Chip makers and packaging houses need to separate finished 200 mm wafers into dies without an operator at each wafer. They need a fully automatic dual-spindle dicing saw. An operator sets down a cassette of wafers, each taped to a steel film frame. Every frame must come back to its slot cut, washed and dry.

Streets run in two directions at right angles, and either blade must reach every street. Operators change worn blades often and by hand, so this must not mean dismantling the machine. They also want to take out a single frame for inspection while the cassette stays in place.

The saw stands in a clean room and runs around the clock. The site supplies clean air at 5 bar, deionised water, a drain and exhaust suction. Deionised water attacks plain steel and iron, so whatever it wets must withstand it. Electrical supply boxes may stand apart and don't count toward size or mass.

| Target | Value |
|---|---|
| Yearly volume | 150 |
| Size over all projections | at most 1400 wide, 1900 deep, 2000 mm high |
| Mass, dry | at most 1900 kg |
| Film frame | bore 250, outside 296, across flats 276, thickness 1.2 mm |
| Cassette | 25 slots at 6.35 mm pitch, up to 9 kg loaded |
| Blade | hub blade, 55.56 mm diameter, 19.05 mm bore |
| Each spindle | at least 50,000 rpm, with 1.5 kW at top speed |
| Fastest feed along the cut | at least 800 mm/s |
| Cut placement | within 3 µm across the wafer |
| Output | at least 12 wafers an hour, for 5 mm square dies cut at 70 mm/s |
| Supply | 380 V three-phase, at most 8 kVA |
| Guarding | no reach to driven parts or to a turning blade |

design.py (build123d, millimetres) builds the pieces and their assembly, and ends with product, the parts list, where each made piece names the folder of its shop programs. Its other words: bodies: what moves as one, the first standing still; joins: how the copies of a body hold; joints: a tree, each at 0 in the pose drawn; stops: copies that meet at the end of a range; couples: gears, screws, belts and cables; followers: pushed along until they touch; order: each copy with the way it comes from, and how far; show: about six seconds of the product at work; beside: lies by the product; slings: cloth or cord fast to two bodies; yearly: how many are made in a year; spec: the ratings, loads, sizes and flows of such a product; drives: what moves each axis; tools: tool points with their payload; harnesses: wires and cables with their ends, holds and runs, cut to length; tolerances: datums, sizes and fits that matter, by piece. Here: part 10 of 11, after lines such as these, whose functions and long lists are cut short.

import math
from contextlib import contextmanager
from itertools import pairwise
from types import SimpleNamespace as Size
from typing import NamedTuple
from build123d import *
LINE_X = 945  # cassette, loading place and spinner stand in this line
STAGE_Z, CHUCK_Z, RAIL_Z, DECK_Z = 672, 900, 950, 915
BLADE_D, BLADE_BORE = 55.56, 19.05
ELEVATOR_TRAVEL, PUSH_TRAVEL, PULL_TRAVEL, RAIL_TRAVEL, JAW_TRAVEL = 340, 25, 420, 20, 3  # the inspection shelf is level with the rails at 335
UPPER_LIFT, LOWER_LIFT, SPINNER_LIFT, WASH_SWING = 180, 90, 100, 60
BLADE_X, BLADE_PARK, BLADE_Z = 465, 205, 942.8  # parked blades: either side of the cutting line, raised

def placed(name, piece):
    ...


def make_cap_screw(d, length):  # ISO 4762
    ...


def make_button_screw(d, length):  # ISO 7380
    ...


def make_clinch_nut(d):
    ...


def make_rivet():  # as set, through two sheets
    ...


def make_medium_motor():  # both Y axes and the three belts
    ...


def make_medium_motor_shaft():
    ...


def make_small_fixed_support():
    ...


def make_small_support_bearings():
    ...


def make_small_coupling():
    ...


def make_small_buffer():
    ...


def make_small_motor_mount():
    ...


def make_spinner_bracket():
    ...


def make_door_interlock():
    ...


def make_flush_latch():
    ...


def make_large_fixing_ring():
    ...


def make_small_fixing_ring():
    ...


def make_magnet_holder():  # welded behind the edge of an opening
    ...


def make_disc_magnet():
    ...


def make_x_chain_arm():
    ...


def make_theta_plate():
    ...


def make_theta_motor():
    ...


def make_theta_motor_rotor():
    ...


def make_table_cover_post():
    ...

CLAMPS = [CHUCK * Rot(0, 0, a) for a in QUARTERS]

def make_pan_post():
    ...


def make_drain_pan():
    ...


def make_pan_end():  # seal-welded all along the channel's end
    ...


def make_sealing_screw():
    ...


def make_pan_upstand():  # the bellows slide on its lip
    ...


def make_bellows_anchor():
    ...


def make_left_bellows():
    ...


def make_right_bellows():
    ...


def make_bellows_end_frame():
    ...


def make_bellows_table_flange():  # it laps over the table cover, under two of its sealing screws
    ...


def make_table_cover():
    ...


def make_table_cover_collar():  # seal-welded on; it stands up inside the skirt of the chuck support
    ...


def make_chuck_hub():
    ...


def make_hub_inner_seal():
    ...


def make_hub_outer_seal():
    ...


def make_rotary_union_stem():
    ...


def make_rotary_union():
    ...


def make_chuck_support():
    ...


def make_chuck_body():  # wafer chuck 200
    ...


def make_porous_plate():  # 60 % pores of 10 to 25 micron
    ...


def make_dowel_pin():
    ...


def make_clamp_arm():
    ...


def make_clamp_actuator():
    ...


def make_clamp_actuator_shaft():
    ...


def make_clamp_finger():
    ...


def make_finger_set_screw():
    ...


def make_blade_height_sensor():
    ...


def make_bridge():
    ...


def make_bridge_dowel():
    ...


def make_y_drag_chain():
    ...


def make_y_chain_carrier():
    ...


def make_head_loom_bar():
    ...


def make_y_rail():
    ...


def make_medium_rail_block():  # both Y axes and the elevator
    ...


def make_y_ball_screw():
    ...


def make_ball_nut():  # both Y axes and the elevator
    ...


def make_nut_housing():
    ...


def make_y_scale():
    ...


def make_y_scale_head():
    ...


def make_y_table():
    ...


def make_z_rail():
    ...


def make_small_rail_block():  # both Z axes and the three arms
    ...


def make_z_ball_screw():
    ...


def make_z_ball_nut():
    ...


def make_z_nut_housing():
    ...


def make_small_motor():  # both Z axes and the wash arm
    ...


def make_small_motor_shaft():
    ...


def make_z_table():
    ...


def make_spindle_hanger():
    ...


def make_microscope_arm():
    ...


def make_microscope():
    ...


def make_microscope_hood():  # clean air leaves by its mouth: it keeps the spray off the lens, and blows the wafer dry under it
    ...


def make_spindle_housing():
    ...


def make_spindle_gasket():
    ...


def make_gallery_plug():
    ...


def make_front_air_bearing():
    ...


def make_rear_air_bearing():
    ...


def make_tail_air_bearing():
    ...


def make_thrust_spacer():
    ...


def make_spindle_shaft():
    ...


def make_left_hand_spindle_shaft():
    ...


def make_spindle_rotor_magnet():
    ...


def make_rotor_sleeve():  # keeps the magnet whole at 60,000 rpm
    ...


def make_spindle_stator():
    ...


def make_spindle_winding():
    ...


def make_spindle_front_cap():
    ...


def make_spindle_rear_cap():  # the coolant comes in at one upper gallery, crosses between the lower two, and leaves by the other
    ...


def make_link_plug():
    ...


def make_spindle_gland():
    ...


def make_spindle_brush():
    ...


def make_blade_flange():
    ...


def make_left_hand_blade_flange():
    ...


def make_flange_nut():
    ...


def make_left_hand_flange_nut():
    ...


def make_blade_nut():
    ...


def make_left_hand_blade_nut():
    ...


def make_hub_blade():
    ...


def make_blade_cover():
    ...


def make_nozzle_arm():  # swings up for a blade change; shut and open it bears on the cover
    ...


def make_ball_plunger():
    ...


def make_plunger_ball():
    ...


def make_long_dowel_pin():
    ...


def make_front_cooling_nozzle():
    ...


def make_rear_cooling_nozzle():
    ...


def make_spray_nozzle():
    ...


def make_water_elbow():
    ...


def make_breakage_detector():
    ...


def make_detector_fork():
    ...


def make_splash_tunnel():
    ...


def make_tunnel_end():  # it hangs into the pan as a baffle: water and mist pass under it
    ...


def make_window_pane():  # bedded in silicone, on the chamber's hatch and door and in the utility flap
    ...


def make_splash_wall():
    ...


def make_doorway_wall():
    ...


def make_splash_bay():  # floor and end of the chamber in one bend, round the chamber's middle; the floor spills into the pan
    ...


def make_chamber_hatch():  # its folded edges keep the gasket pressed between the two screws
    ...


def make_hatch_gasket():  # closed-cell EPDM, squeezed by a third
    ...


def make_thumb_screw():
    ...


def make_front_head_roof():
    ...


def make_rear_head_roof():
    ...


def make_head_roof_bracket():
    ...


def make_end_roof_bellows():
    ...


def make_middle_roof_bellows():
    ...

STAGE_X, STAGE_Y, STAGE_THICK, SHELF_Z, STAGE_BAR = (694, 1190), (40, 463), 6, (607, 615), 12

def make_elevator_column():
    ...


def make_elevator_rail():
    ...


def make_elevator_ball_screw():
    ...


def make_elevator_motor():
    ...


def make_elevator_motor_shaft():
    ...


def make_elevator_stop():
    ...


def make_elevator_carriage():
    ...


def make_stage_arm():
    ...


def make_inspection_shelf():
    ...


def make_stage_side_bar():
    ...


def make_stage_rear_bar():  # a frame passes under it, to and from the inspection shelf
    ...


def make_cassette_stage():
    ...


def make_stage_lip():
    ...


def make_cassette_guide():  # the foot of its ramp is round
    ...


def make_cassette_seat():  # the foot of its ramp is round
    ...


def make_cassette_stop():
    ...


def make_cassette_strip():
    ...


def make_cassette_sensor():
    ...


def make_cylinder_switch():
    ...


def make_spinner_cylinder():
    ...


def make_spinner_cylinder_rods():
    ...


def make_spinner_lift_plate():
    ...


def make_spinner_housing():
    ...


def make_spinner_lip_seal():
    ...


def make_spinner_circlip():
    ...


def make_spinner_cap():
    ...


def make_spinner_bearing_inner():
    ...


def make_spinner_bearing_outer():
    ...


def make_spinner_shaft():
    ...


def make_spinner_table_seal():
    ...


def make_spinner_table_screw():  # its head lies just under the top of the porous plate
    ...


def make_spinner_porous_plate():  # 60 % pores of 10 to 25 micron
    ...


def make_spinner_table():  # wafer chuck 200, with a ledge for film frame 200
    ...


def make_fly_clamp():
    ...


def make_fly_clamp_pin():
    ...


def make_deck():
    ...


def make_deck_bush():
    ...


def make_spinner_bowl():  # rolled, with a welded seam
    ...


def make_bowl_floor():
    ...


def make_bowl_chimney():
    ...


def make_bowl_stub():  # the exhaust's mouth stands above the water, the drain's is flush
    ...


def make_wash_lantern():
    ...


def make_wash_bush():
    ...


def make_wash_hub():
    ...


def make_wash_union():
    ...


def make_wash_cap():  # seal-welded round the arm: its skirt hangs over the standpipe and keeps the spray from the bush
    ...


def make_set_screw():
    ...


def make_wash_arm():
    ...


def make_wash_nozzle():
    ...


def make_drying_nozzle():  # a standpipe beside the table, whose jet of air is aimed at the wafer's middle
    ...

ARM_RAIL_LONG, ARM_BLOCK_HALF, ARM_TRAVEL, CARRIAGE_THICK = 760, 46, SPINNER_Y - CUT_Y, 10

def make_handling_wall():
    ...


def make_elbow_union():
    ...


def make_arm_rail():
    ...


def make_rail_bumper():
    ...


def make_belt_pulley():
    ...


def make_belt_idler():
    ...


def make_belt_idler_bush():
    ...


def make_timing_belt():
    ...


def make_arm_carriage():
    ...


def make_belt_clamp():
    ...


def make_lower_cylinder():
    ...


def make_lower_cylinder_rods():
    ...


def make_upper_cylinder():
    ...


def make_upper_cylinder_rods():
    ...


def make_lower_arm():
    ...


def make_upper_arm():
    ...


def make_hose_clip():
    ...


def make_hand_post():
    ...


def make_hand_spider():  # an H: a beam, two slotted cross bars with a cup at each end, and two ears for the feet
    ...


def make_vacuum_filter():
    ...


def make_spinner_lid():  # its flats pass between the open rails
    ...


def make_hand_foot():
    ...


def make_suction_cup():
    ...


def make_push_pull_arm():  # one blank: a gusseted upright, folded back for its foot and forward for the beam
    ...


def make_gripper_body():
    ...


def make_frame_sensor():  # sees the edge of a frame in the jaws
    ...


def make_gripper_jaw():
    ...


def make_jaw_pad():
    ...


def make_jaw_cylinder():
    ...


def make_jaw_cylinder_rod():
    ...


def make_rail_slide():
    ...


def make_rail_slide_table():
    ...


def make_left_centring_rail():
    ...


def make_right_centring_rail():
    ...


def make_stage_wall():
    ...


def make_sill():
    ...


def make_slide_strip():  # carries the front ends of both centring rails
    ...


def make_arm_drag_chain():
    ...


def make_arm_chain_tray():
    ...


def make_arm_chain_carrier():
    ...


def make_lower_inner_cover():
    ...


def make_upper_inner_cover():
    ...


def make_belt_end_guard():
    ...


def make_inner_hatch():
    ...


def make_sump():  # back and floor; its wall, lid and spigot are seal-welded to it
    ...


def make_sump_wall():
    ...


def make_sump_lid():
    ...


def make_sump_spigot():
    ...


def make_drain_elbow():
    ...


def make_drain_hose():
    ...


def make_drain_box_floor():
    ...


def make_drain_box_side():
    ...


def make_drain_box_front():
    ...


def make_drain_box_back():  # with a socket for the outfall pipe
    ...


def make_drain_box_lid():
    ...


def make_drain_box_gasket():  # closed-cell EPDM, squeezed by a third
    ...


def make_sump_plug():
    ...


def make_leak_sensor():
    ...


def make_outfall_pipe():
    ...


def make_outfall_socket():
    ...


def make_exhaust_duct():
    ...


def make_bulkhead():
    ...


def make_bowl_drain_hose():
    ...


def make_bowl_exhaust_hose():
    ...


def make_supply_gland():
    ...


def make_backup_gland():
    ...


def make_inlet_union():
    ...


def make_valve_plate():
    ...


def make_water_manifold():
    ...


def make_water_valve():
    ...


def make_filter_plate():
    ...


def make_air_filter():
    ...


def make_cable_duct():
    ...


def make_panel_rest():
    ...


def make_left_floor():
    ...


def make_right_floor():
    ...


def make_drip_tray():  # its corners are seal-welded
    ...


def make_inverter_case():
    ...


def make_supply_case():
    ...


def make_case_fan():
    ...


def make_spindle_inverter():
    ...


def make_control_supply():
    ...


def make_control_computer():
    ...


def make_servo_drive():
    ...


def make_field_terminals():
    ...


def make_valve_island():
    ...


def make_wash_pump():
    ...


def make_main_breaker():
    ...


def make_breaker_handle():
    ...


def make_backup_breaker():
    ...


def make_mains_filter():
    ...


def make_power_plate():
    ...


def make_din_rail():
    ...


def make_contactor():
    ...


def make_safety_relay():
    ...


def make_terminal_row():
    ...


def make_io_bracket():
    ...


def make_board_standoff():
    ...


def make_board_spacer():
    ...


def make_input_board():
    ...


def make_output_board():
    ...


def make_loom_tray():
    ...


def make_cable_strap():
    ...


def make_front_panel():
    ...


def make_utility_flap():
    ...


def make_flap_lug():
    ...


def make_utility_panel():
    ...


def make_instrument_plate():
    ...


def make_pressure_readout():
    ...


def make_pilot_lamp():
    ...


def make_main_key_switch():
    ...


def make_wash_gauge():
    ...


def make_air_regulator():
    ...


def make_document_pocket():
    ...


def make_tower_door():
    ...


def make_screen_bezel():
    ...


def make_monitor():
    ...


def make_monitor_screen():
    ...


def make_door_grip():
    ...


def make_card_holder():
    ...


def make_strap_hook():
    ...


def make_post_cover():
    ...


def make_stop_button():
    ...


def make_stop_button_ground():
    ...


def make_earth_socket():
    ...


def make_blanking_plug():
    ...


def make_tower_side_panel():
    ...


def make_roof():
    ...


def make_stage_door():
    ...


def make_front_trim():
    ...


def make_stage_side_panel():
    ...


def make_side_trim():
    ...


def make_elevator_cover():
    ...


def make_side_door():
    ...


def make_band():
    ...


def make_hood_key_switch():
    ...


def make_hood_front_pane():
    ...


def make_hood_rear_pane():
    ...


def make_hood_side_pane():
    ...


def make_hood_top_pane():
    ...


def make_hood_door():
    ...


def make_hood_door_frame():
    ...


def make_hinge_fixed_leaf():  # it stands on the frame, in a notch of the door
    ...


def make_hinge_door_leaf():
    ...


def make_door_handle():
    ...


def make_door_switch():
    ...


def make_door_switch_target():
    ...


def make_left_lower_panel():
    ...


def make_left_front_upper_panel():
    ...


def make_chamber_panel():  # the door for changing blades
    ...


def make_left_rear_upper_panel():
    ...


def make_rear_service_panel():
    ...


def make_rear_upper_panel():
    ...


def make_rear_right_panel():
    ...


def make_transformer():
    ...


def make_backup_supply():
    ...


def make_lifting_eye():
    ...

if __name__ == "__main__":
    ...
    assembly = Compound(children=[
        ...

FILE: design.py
        *placed("X chain arm", make_x_chain_arm()),  # X chain arm
        *placed("Button screw M5x12", make_button_screw(5, 12)),  # Button screw M5x12
        *placed("Pan post", make_pan_post()),  # Pan post
        *placed("Drain pan", make_drain_pan()),  # Drain pan
        *placed("Pan upstand", make_pan_upstand()),  # Pan upstand
        *placed("Bellows anchor", make_bellows_anchor()),  # Bellows anchor
        *placed("Pan end", make_pan_end()),  # Pan end
        *placed("Splash tunnel", make_splash_tunnel()),  # Splash tunnel
        *placed("Tunnel end", make_tunnel_end()),  # Tunnel end
        *placed("Window pane", make_window_pane()),  # Window pane
        *placed("Sealing screw", make_sealing_screw()),  # Sealing screw
        *placed("Theta motor", make_theta_motor()),  # Theta motor
        *placed("Theta motor rotor", make_theta_motor_rotor()),  # Theta motor rotor
        *placed("Theta plate", make_theta_plate()),  # Theta plate
        *placed("Cap screw M8x25", make_cap_screw(8, 25)),  # Cap screw M8x25
        *placed("Table cover post", make_table_cover_post()),  # Table cover post
        *placed("Chuck hub", make_chuck_hub()),  # Chuck hub
        *placed("Rotary union stem", make_rotary_union_stem()),  # Rotary union stem
        *placed("Rotary union", make_rotary_union()),  # Rotary union
        *placed("Table cover", make_table_cover()),  # Table cover
        *placed("Table cover collar", make_table_cover_collar()),  # Table cover collar
        *placed("Blade height sensor", make_blade_height_sensor()),  # Blade height sensor
        *placed("Bellows end frame", make_bellows_end_frame()),  # Bellows end frame
        *placed("Bellows table flange", make_bellows_table_flange()),  # Bellows table flange
        *placed("Left bellows", make_left_bellows()),  # Left bellows
        *placed("Right bellows", make_right_bellows()),  # Right bellows
        *placed("Hub inner seal", make_hub_inner_seal()),  # Hub inner seal
        *placed("Hub outer seal", make_hub_outer_seal()),  # Hub outer seal
        *placed("Chuck support", make_chuck_support()),  # Chuck support
        *placed("Dowel pin", make_dowel_pin()),  # Dowel pin
        *placed("Clamp arm", make_clamp_arm()),  # Clamp arm
        *placed("Clamp actuator", make_clamp_actuator()),  # Clamp actuator
        *placed("Clamp actuator shaft", make_clamp_actuator_shaft()),  # Clamp actuator shaft
        *placed("Cap screw M3x12", make_cap_screw(3, 12)),  # Cap screw M3x12
        *placed("Clamp finger", make_clamp_finger()),  # Clamp finger
        *placed("Finger set screw", make_finger_set_screw()),  # Finger set screw
        *placed("Cap screw M4x12", make_cap_screw(4, 12)),  # Cap screw M4x12
        *placed("Chuck body", make_chuck_body()),  # Chuck body
        *placed("Porous plate", make_porous_plate()),  # Porous plate
        *placed("Bridge", make_bridge()),  # Bridge
        *placed("Cap screw M12x50", make_cap_screw(12, 50)),  # Cap screw M12x50
        *placed("Bridge dowel", make_bridge_dowel()),  # Bridge dowel
        *placed("Splash bay", make_splash_bay()),  # Splash bay
        *placed("Splash wall", make_splash_wall()),  # Splash wall
        *placed("Doorway wall", make_doorway_wall()),  # Doorway wall
        *placed("Clinch nut M4", make_clinch_nut(4)),  # Clinch nut M4
        *placed("Y rail", make_y_rail()),  # Y rail
        *placed("Medium rail block", make_medium_rail_block()),  # Medium rail block
        *placed("Y scale", make_y_scale()),  # Y scale
        *placed("Cap screw M4x20", make_cap_screw(4, 20)),  # Cap screw M4x20
        *placed("Y ball screw", make_y_ball_screw()),  # Y ball screw
        *placed("Ball nut", make_ball_nut()),  # Ball nut
        *placed("Nut housing", make_nut_housing()),  # Nut housing
        *placed("Medium motor", make_medium_motor()),  # Medium motor
        *placed("Medium motor shaft", make_medium_motor_shaft()),  # Medium motor shaft
        *placed("Y table", make_y_table()),  # Y table
        *placed("Y scale head", make_y_scale_head()),  # Y scale head
        *placed("Z rail", make_z_rail()),  # Z rail
        *placed("Small rail block", make_small_rail_block()),  # Small rail block
        *placed("Z ball screw", make_z_ball_screw()),  # Z ball screw
        *placed("Z ball nut", make_z_ball_nut()),  # Z ball nut
        *placed("Z nut housing", make_z_nut_housing()),  # Z nut housing
        *placed("Small buffer", make_small_buffer()),  # Small buffer
        *placed("Small fixed support", make_small_fixed_support()),  # Small fixed support
        *placed("Small support bearings", make_small_support_bearings()),  # Small support bearings
        *placed("Small coupling", make_small_coupling()),  # Small coupling
        *placed("Small motor mount", make_small_motor_mount()),  # Small motor mount
        *placed("Small motor", make_small_motor()),  # Small motor
        *placed("Small motor shaft", make_small_motor_shaft()),  # Small motor shaft
        *placed("Z table", make_z_table()),  # Z table
        *placed("Cap screw M4x16", make_cap_screw(4, 16)),  # Cap screw M4x16
        *placed("Spindle housing", make_spindle_housing()),  # Spindle housing
        *placed("Gallery plug", make_gallery_plug()),  # Gallery plug
        *placed("Rear air bearing", make_rear_air_bearing()),  # Rear air bearing
        *placed("Spindle stator", make_spindle_stator()),  # Spindle stator
        *placed("Spindle winding", make_spindle_winding()),  # Spindle winding
        *placed("Tail air bearing", make_tail_air_bearing()),  # Tail air bearing
        *placed("Thrust spacer", make_thrust_spacer()),  # Thrust spacer
        *placed("Spindle shaft", make_spindle_shaft()),  # Spindle shaft
        *placed("Spindle rotor magnet", make_spindle_rotor_magnet()),  # Spindle rotor magnet
        *placed("Rotor sleeve", make_rotor_sleeve()),  # Rotor sleeve
        *placed("Front air bearing", make_front_air_bearing()),  # Front air bearing
        *placed("Spindle gasket", make_spindle_gasket()),  # Spindle gasket
        *placed("Spindle front cap", make_spindle_front_cap()),  # Spindle front cap
        *placed("Spindle rear cap", make_spindle_rear_cap()),  # Spindle rear cap
        *placed("Button screw M3x8", make_button_screw(3, 8)),  # Button screw M3x8
        *placed("Link plug", make_link_plug()),  # Link plug
        *placed("Cap screw M4x35", make_cap_screw(4, 35)),  # Cap screw M4x35
        *placed("Spindle gland", make_spindle_gland()),  # Spindle gland
        *placed("Spindle brush", make_spindle_brush()),  # Spindle brush
        *placed("Blade flange", make_blade_flange()),  # Blade flange
        *placed("Flange nut", make_flange_nut()),  # Flange nut
        *placed("Hub blade", make_hub_blade()),  # Hub blade
        *placed("Blade nut", make_blade_nut()),  # Blade nut
        *placed("Blade cover", make_blade_cover()),  # Blade cover
        *placed("Nozzle arm", make_nozzle_arm()),  # Nozzle arm
        *placed("Long dowel pin", make_long_dowel_pin()),  # Long dowel pin
        *placed("Ball plunger", make_ball_plunger()),  # Ball plunger
        *placed("Plunger ball", make_plunger_ball()),  # Plunger ball
        *placed("Detector fork", make_detector_fork()),  # Detector fork
        *placed("Breakage detector", make_breakage_detector()),  # Breakage detector
        *placed("Water elbow", make_water_elbow()),  # Water elbow
        *placed("Spray nozzle", make_spray_nozzle()),  # Spray nozzle
        *placed("Front cooling nozzle", make_front_cooling_nozzle()),  # Front cooling nozzle
        *placed("Rear cooling nozzle", make_rear_cooling_nozzle()),  # Rear cooling nozzle
        *placed("Spindle hanger", make_spindle_hanger()),  # Spindle hanger
        *placed("Set screw", make_set_screw()),  # Set screw
        *placed("Left hand spindle shaft", make_left_hand_spindle_shaft()),  # Left hand spindle shaft
        *placed("Left hand blade flange", make_left_hand_blade_flange()),  # Left hand blade flange
        *placed("Left hand flange nut", make_left_hand_flange_nut()),  # Left hand flange nut
        *placed("Left hand blade nut", make_left_hand_blade_nut()),  # Left hand blade nut
        *placed("Front head roof", make_front_head_roof()),  # Front head roof
        *placed("Head roof bracket", make_head_roof_bracket()),  # Head roof bracket
        *placed("Rear head roof", make_rear_head_roof()),  # Rear head roof
        *placed("End roof bellows", make_end_roof_bellows()),  # End roof bellows
        *placed("Middle roof bellows", make_middle_roof_bellows()),  # Middle roof bellows
        *placed("Microscope arm", make_microscope_arm()),  # Microscope arm
        *placed("Microscope", make_microscope()),  # Microscope
        *placed("Microscope hood", make_microscope_hood()),  # Microscope hood
        *placed("Hatch gasket", make_hatch_gasket()),  # Hatch gasket
        *placed("Chamber hatch", make_chamber_hatch()),  # Chamber hatch
        *placed("Thumb screw", make_thumb_screw()),  # Thumb screw
        *placed("Y drag chain", make_y_drag_chain()),  # Y drag chain
        *placed("Y chain carrier", make_y_chain_carrier()),  # Y chain carrier
        *placed("Head loom bar", make_head_loom_bar()),  # Head loom bar
        *placed("Elevator column", make_elevator_column()),  # Elevator column
        *placed("Elevator rail", make_elevator_rail()),  # Elevator rail
        *placed("Elevator ball screw", make_elevator_ball_screw()),  # Elevator ball screw
        *placed("Elevator motor", make_elevator_motor()),  # Elevator motor
        *placed("Elevator motor shaft", make_elevator_motor_shaft()),  # Elevator motor shaft
        *placed("Elevator stop", make_elevator_stop()),  # Elevator stop
        *placed("Elevator carriage", make_elevator_carriage()),  # Elevator carriage
        *placed("Stage arm", make_stage_arm()),  # Stage arm
        *placed("Inspection shelf", make_inspection_shelf()),  # Inspection shelf
        *placed("Cassette sensor", make_cassette_sensor()),  # Cassette sensor
        *placed("Stage side bar", make_stage_side_bar()),  # Stage side bar
        *placed("Stage rear bar", make_stage_rear_bar()),  # Stage rear bar
        *placed("Cassette stage", make_cassette_stage()),  # Cassette stage
        *placed("Stage lip", make_stage_lip()),  # Stage lip
        *placed("Cassette guide", make_cassette_guide()),  # Cassette guide
        *placed("Cassette seat", make_cassette_seat()),  # Cassette seat
        *placed("Cassette stop", make_cassette_stop()),  # Cassette stop
        *placed("Cassette strip", make_cassette_strip()),  # Cassette strip
        *placed("Cap screw M4x60", make_cap_screw(4, 60)),  # Cap screw M4x60
        *placed("Spinner bracket", make_spinner_bracket()),  # Spinner bracket
        *placed("Spinner cylinder", make_spinner_cylinder()),  # Spinner cylinder
        *placed("Spinner cylinder rods", make_spinner_cylinder_rods()),  # Spinner cylinder rods
        *placed("Cylinder switch", make_cylinder_switch()),  # Cylinder switch
        *placed("Cap screw M5x45", make_cap_screw(5, 45)),  # Cap screw M5x45
        *placed("Spinner lift plate", make_spinner_lift_plate()),  # Spinner lift plate
        *placed("Spinner housing", make_spinner_housing()),  # Spinner housing
        *placed("Spinner shaft", make_spinner_shaft()),  # Spinner shaft
        *placed("Spinner lip seal", make_spinner_lip_seal()),  # Spinner lip seal
        *placed("Spinner circlip", make_spinner_circlip()),  # Spinner circlip
        *placed("Spinner bearing inner", make_spinner_bearing_inner()),  # Spinner bearing inner
        *placed("Spinner bearing outer", make_spinner_bearing_outer()),  # Spinner bearing outer
        *placed("Spinner cap", make_spinner_cap()),  # Spinner cap
        *placed("Bowl floor", make_bowl_floor()),  # Bowl floor
        *placed("Bowl stub", make_bowl_stub()),  # Bowl stub
        *placed("Bowl chimney", make_bowl_chimney()),  # Bowl chimney
        *placed("Wash lantern", make_wash_lantern()),  # Wash lantern
        *placed("Spinner bowl", make_spinner_bowl()),  # Spinner bowl
        *placed("Drying nozzle", make_drying_nozzle()),  # Drying nozzle
        *placed("Deck", make_deck()),  # Deck
        *placed("Wash bush", make_wash_bush()),  # Wash bush
        *placed("Wash hub", make_wash_hub()),  # Wash hub
        *placed("Wash union", make_wash_union()),  # Wash union
        *placed("Wash arm", make_wash_arm()),  # Wash arm
        *placed("Wash cap", make_wash_cap()),  # Wash cap
        *placed("Wash nozzle", make_wash_nozzle()),  # Wash nozzle
        *placed("Button screw M4x8", make_button_screw(4, 8)),  # Button screw M4x8
        *placed("Deck bush", make_deck_bush()),  # Deck bush
        *placed("Spinner table seal", make_spinner_table_seal()),  # Spinner table seal
        *placed("Spinner table", make_spinner_table()),  # Spinner table
        *placed("Spinner porous plate", make_spinner_porous_plate()),  # Spinner porous plate
        *placed("Fly clamp", make_fly_clamp()),  # Fly clamp
        *placed("Fly clamp pin", make_fly_clamp_pin()),  # Fly clamp pin
        *placed("Spinner table screw", make_spinner_table_screw()),  # Spinner table screw
        *placed("Stage wall", make_stage_wall()),  # Stage wall
        *placed("Sill", make_sill()),  # Sill
        *placed("Slide strip", make_slide_strip()),  # Slide strip
        *placed("Handling wall", make_handling_wall()),  # Handling wall
        *placed("Elbow union", make_elbow_union()),  # Elbow union
        *placed("Arm rail", make_arm_rail()),  # Arm rail
        *placed("Rail bumper", make_rail_bumper()),  # Rail bumper
        *placed("Belt pulley", make_belt_pulley()),  # Belt pulley
        *placed("Belt idler", make_belt_idler()),  # Belt idler
        *placed("Belt idler bush", make_belt_idler_bush()),  # Belt idler bush
        *placed("Timing belt", make_timing_belt()),  # Timing belt
        *placed("Arm carriage", make_arm_carriage()),  # Arm carriage
        *placed("Belt clamp", make_belt_clamp()),  # Belt clamp
        *placed("Gripper body", make_gripper_body()),  # Gripper body
        *placed("Frame sensor", make_frame_sensor()),  # Frame sensor
        *placed("Gripper jaw", make_gripper_jaw()),  # Gripper jaw
        *placed("Jaw pad", make_jaw_pad()),  # Jaw pad
        *placed("Jaw cylinder", make_jaw_cylinder()),  # Jaw cylinder
        *placed("Jaw cylinder rod", make_jaw_cylinder_rod()),  # Jaw cylinder rod
        *placed("Push pull arm", make_push_pull_arm()),  # Push pull arm
        *placed("Rail slide", make_rail_slide()),  # Rail slide
        *placed("Rail slide table", make_rail_slide_table()),  # Rail slide table
        *placed("Left centring rail", make_left_centring_rail()),  # Left centring rail
        *placed("Right centring rail", make_right_centring_rail()),  # Right centring rail
        *placed("Lower cylinder", make_lower_cylinder()),  # Lower cylinder
        *placed("Lower cylinder rods", make_lower_cylinder_rods()),  # Lower cylinder rods
        *placed("Lower arm", make_lower_arm()),  # Lower arm
        *placed("Hand post", make_hand_post()),  # Hand post
        *placed("Hand spider", make_hand_spider()),  # Hand spider
        *placed("Vacuum filter", make_vacuum_filter()),  # Vacuum filter
        *placed("Spinner lid", make_spinner_lid()),  # Spinner lid
        *placed("Suction cup", make_suction_cup()),  # Suction cup
        *placed("Hand foot", make_hand_foot()),  # Hand foot
        *placed("Cap screw M5x40", make_cap_screw(5, 40)),  # Cap screw M5x40
        *placed("Arm chain carrier", make_arm_chain_carrier()),  # Arm chain carrier
        *placed("Lower inner cover", make_lower_inner_cover()),  # Lower inner cover
        *placed("Arm chain tray", make_arm_chain_tray()),  # Arm chain tray
        *placed("Arm drag chain", make_arm_drag_chain()),  # Arm drag chain
        *placed("Belt end guard", make_belt_end_guard()),  # Belt end guard
        *placed("Upper arm", make_upper_arm()),  # Upper arm
        *placed("Hose clip", make_hose_clip()),  # Hose clip
        *placed("Upper cylinder", make_upper_cylinder()),  # Upper cylinder
        *placed("Upper cylinder rods", make_upper_cylinder_rods()),  # Upper cylinder rods
        *placed("Upper inner cover", make_upper_inner_cover()),  # Upper inner cover
        *placed("Magnet holder", make_magnet_holder()),  # Magnet holder
        *placed("Disc magnet", make_disc_magnet()),  # Disc magnet
        *placed("Inner hatch", make_inner_hatch()),  # Inner hatch
        *placed("Left floor", make_left_floor()),  # Left floor
        *placed("Right floor", make_right_floor()),  # Right floor
        *placed("Drip tray", make_drip_tray()),  # Drip tray
        *placed("Power plate", make_power_plate()),  # Power plate
        *placed("Spindle inverter", make_spindle_inverter()),  # Spindle inverter
        *placed("Control supply", make_control_supply()),  # Control supply
        *placed("Control computer", make_control_computer()),  # Control computer
        *placed("Servo drive", make_servo_drive()),  # Servo drive
        *placed("Field terminals", make_field_terminals()),  # Field terminals
        *placed("Valve island", make_valve_island()),  # Valve island
        *placed("Wash pump", make_wash_pump()),  # Wash pump
        *placed("Breaker handle", make_breaker_handle()),  # Breaker handle
        *placed("Main breaker", make_main_breaker()),  # Main breaker
        *placed("Mains filter", make_mains_filter()),  # Mains filter
        *placed("Backup breaker", make_backup_breaker()),  # Backup breaker
        *placed("Din rail", make_din_rail()),  # Din rail
        *placed("Contactor", make_contactor()),  # Contactor
        *placed("Safety relay", make_safety_relay()),  # Safety relay
        *placed("Terminal row", make_terminal_row()),  # Terminal row
        *placed("Inverter case", make_inverter_case()),  # Inverter case
        *placed("Case fan", make_case_fan()),  # Case fan
        *placed("Supply case", make_supply_case()),  # Supply case
        *placed("Io bracket", make_io_bracket()),  # Io bracket
        *placed("Board standoff", make_board_standoff()),  # Board standoff
        *placed("Output board", make_output_board()),  # Output board
        *placed("Board spacer", make_board_spacer()),  # Board spacer
        *placed("Input board", make_input_board()),  # Input board
        *placed("Loom tray", make_loom_tray()),  # Loom tray
        *placed("Cable strap", make_cable_strap()),  # Cable strap
        *placed("Cable duct", make_cable_duct()),  # Cable duct
        *placed("Drain box floor", make_drain_box_floor()),  # Drain box floor
        *placed("Drain box side", make_drain_box_side()),  # Drain box side
        *placed("Drain box front", make_drain_box_front()),  # Drain box front
        *placed("Drain box back", make_drain_box_back()),  # Drain box back
        *placed("Exhaust duct", make_exhaust_duct()),  # Exhaust duct
        *placed("Sump", make_sump()),  # Sump
        *placed("Sump wall", make_sump_wall()),  # Sump wall
        *placed("Sump spigot", make_sump_spigot()),  # Sump spigot
        *placed("Sump lid", make_sump_lid()),  # Sump lid
        *placed("Sump plug", make_sump_plug()),  # Sump plug
        *placed("Drain elbow", make_drain_elbow()),  # Drain elbow
        *placed("Drain hose", make_drain_hose()),  # Drain hose
        *placed("Drain box lid", make_drain_box_lid()),  # Drain box lid
        *placed("Drain box gasket", make_drain_box_gasket()),  # Drain box gasket
        *placed("Leak sensor", make_leak_sensor()),  # Leak sensor
        *placed("Outfall pipe", make_outfall_pipe()),  # Outfall pipe
        *placed("Bowl drain hose", make_bowl_drain_hose()),  # Bowl drain hose
        *placed("Bowl exhaust hose", make_bowl_exhaust_hose()),  # Bowl exhaust hose
        *placed("Bulkhead", make_bulkhead()),  # Bulkhead
        *placed("Inlet union", make_inlet_union()),  # Inlet union
        *placed("Supply gland", make_supply_gland()),  # Supply gland
        *placed("Backup gland", make_backup_gland()),  # Backup gland
        *placed("Outfall socket", make_outfall_socket()),  # Outfall socket
        *placed("Valve plate", make_valve_plate()),  # Valve plate
        *placed("Water manifold", make_water_manifold()),  # Water manifold
        *placed("Water valve", make_water_valve()),  # Water valve
        *placed("Filter plate", make_filter_plate()),  # Filter plate
        *placed("Air filter", make_air_filter()),  # Air filter
        *placed("Panel rest", make_panel_rest()),  # Panel rest
        *placed("Door interlock", make_door_interlock()),  # Door interlock
        *placed("Front panel", make_front_panel()),  # Front panel
        *placed("Document pocket", make_document_pocket()),  # Document pocket
        *placed("Rivet", make_rivet()),  # Rivet
        *placed("Flap lug", make_flap_lug()),  # Flap lug
        *placed("Utility panel", make_utility_panel()),  # Utility panel
        *placed("Instrument plate", make_instrument_plate()),  # Instrument plate
        *placed("Pressure readout", make_pressure_readout()),  # Pressure readout
        *placed("Pilot lamp", make_pilot_lamp()),  # Pilot lamp
        *placed("Wash gauge", make_wash_gauge()),  # Wash gauge
        *placed("Small fixing ring", make_small_fixing_ring()),  # Small fixing ring
        *placed("Main key switch", make_main_key_switch()),  # Main key switch
        *placed("Large fixing ring", make_large_fixing_ring()),  # Large fixing ring
        *placed("Air regulator", make_air_regulator()),  # Air regulator
        *placed("Utility flap", make_utility_flap()),  # Utility flap
        *placed("Tower side panel", make_tower_side_panel()),  # Tower side panel
        *placed("Post cover", make_post_cover()),  # Post cover

        *placed("Stop button ground", make_stop_button_ground()),  # Stop button ground
        *placed("Stop button", make_stop_button()),  # Stop button
        *placed("Earth socket", make_earth_socket()),  # Earth socket
        *placed("Blanking plug", make_blanking_plug()),  # Blanking plug
        *placed("Tower door", make_tower_door()),  # Tower door
        *placed("Door switch target", make_door_switch_target()),  # Door switch target
        *placed("Monitor", make_monitor()),  # Monitor
        *placed("Monitor screen", make_monitor_screen()),  # Monitor screen
        *placed("Screen bezel", make_screen_bezel()),  # Screen bezel
        *placed("Door grip", make_door_grip()),  # Door grip
        *placed("Card holder", make_card_holder()),  # Card holder
        *placed("Strap hook", make_strap_hook()),  # Strap hook
        *placed("Elevator cover", make_elevator_cover()),  # Elevator cover
        *placed("Stage side panel", make_stage_side_panel()),  # Stage side panel
        *placed("Side trim", make_side_trim()),  # Side trim
        *placed("Stage door", make_stage_door()),  # Stage door
        *placed("Flush latch", make_flush_latch()),  # Flush latch
        *placed("Front trim", make_front_trim()),  # Front trim
        *placed("Side door", make_side_door()),  # Side door
        *placed("Band", make_band()),  # Band
        *placed("Hood key switch", make_hood_key_switch()),  # Hood key switch
        *placed("Door switch", make_door_switch()),  # Door switch
        *placed("Hood side pane", make_hood_side_pane()),  # Hood side pane
        *placed("Hood front pane", make_hood_front_pane()),  # Hood front pane
        *placed("Hood top pane", make_hood_top_pane()),  # Hood top pane
        *placed("Hood door frame", make_hood_door_frame()),  # Hood door frame
        *placed("Hood door", make_hood_door()),  # Hood door
        *placed("Hinge fixed leaf", make_hinge_fixed_leaf()),  # Hinge fixed leaf
        *placed("Hinge door leaf", make_hinge_door_leaf()),  # Hinge door leaf
        *placed("Door handle", make_door_handle()),  # Door handle
        *placed("Hood rear pane", make_hood_rear_pane()),  # Hood rear pane
        *placed("Roof", make_roof()),  # Roof
        *placed("Left lower panel", make_left_lower_panel()),  # Left lower panel
        *placed("Left front upper panel", make_left_front_upper_panel()),  # Left front upper panel
        *placed("Chamber panel", make_chamber_panel()),  # Chamber panel
        *placed("Left rear upper panel", make_left_rear_upper_panel()),  # Left rear upper panel
        *placed("Rear service panel", make_rear_service_panel()),  # Rear service panel
        *placed("Rear upper panel", make_rear_upper_panel()),  # Rear upper panel
        *placed("Rear right panel", make_rear_right_panel()),  # Rear right panel
        *placed("Transformer", make_transformer()),  # Transformer
        *placed("Lifting eye", make_lifting_eye()),  # Lifting eye
        *placed("Backup supply", make_backup_supply()),  # Backup supply
    ])

TO_BLADES, Z_DOWN = BLADE_X - LINE_X, round(CHUCK_Z + 0.06 + BLADE_D / 2 - BLADE_Z, 2)  # the edge runs in the tape, 0.06 over the chuck
CLAMPS_OPEN, CLAMPS_SHUT = ({f"clamp {k + 1}": angle for k in range(len(CLAMPS))} for angle in (90, 0))
SHOW = [
    {"move": {"elevator": RAIL_Z - SHELF_Z[1], **CLAMPS_OPEN}, "seconds": 0.6},
    {"move": {"push-pull": -PUSH_TRAVEL}, "seconds": 0.15},
    {"move": {"gripper jaw": -JAW_TRAVEL, "push-pull": PULL_TRAVEL, "upper arm": -ARM_TRAVEL}, "seconds": 0.7},
    {"move": {"gripper jaw": 0, "left rail": RAIL_TRAVEL, "right rail": RAIL_TRAVEL}, "seconds": 0.2},
    {"move": {"lower lift": -LOWER_LIFT, "upper lift": -UPPER_LIFT, "spinner lift": SPINNER_LIFT}, "seconds": 0.4},
    {"move": {"upper lift": 0, "spinner lift": 0, **CLAMPS_SHUT}, "seconds": 0.4},
    {"move": {"x axis": TO_BLADES + 130, "y1 axis": BLADE_PARK - 60, "y2 axis": BLADE_PARK - 60, "upper arm": 0, "push-pull": 0, "spindle 1": 1440, "spindle 2": 1440}, "seconds": 0.8},
    {"move": {"z1 axis": Z_DOWN, "z2 axis": Z_DOWN, "spindle 1": 2160, "spindle 2": 2160}, "seconds": 0.3},
    {"move": {"x axis": TO_BLADES - 130, "spindle 1": 4680, "spindle 2": 4680, "spinner": 1080, "wash arm": WASH_SWING}, "seconds": 1.0, "steady": True},
    {"move": {"z1 axis": 0, "z2 axis": 0, "spindle 1": 5400, "spindle 2": 5400, "spinner": 1440, "wash arm": 0, "lower lift": 0}, "seconds": 0.3},
    {"move": {"x axis": 0, "theta": 90, "y1 axis": 0, "y2 axis": 0, "lower arm": -ARM_TRAVEL, "elevator": 0}, "seconds": 1.0},
    {"move": {"lower lift": -LOWER_LIFT, **CLAMPS_OPEN}, "seconds": 0.3},  # the lower hand takes the cut wafer, behind the gripper and between the open rails
    {"move": {"lower lift": 0}, "seconds": 0.3}]

product = {
    "name": "automatic dual-spindle dicing saw",
    "yearly": 150,
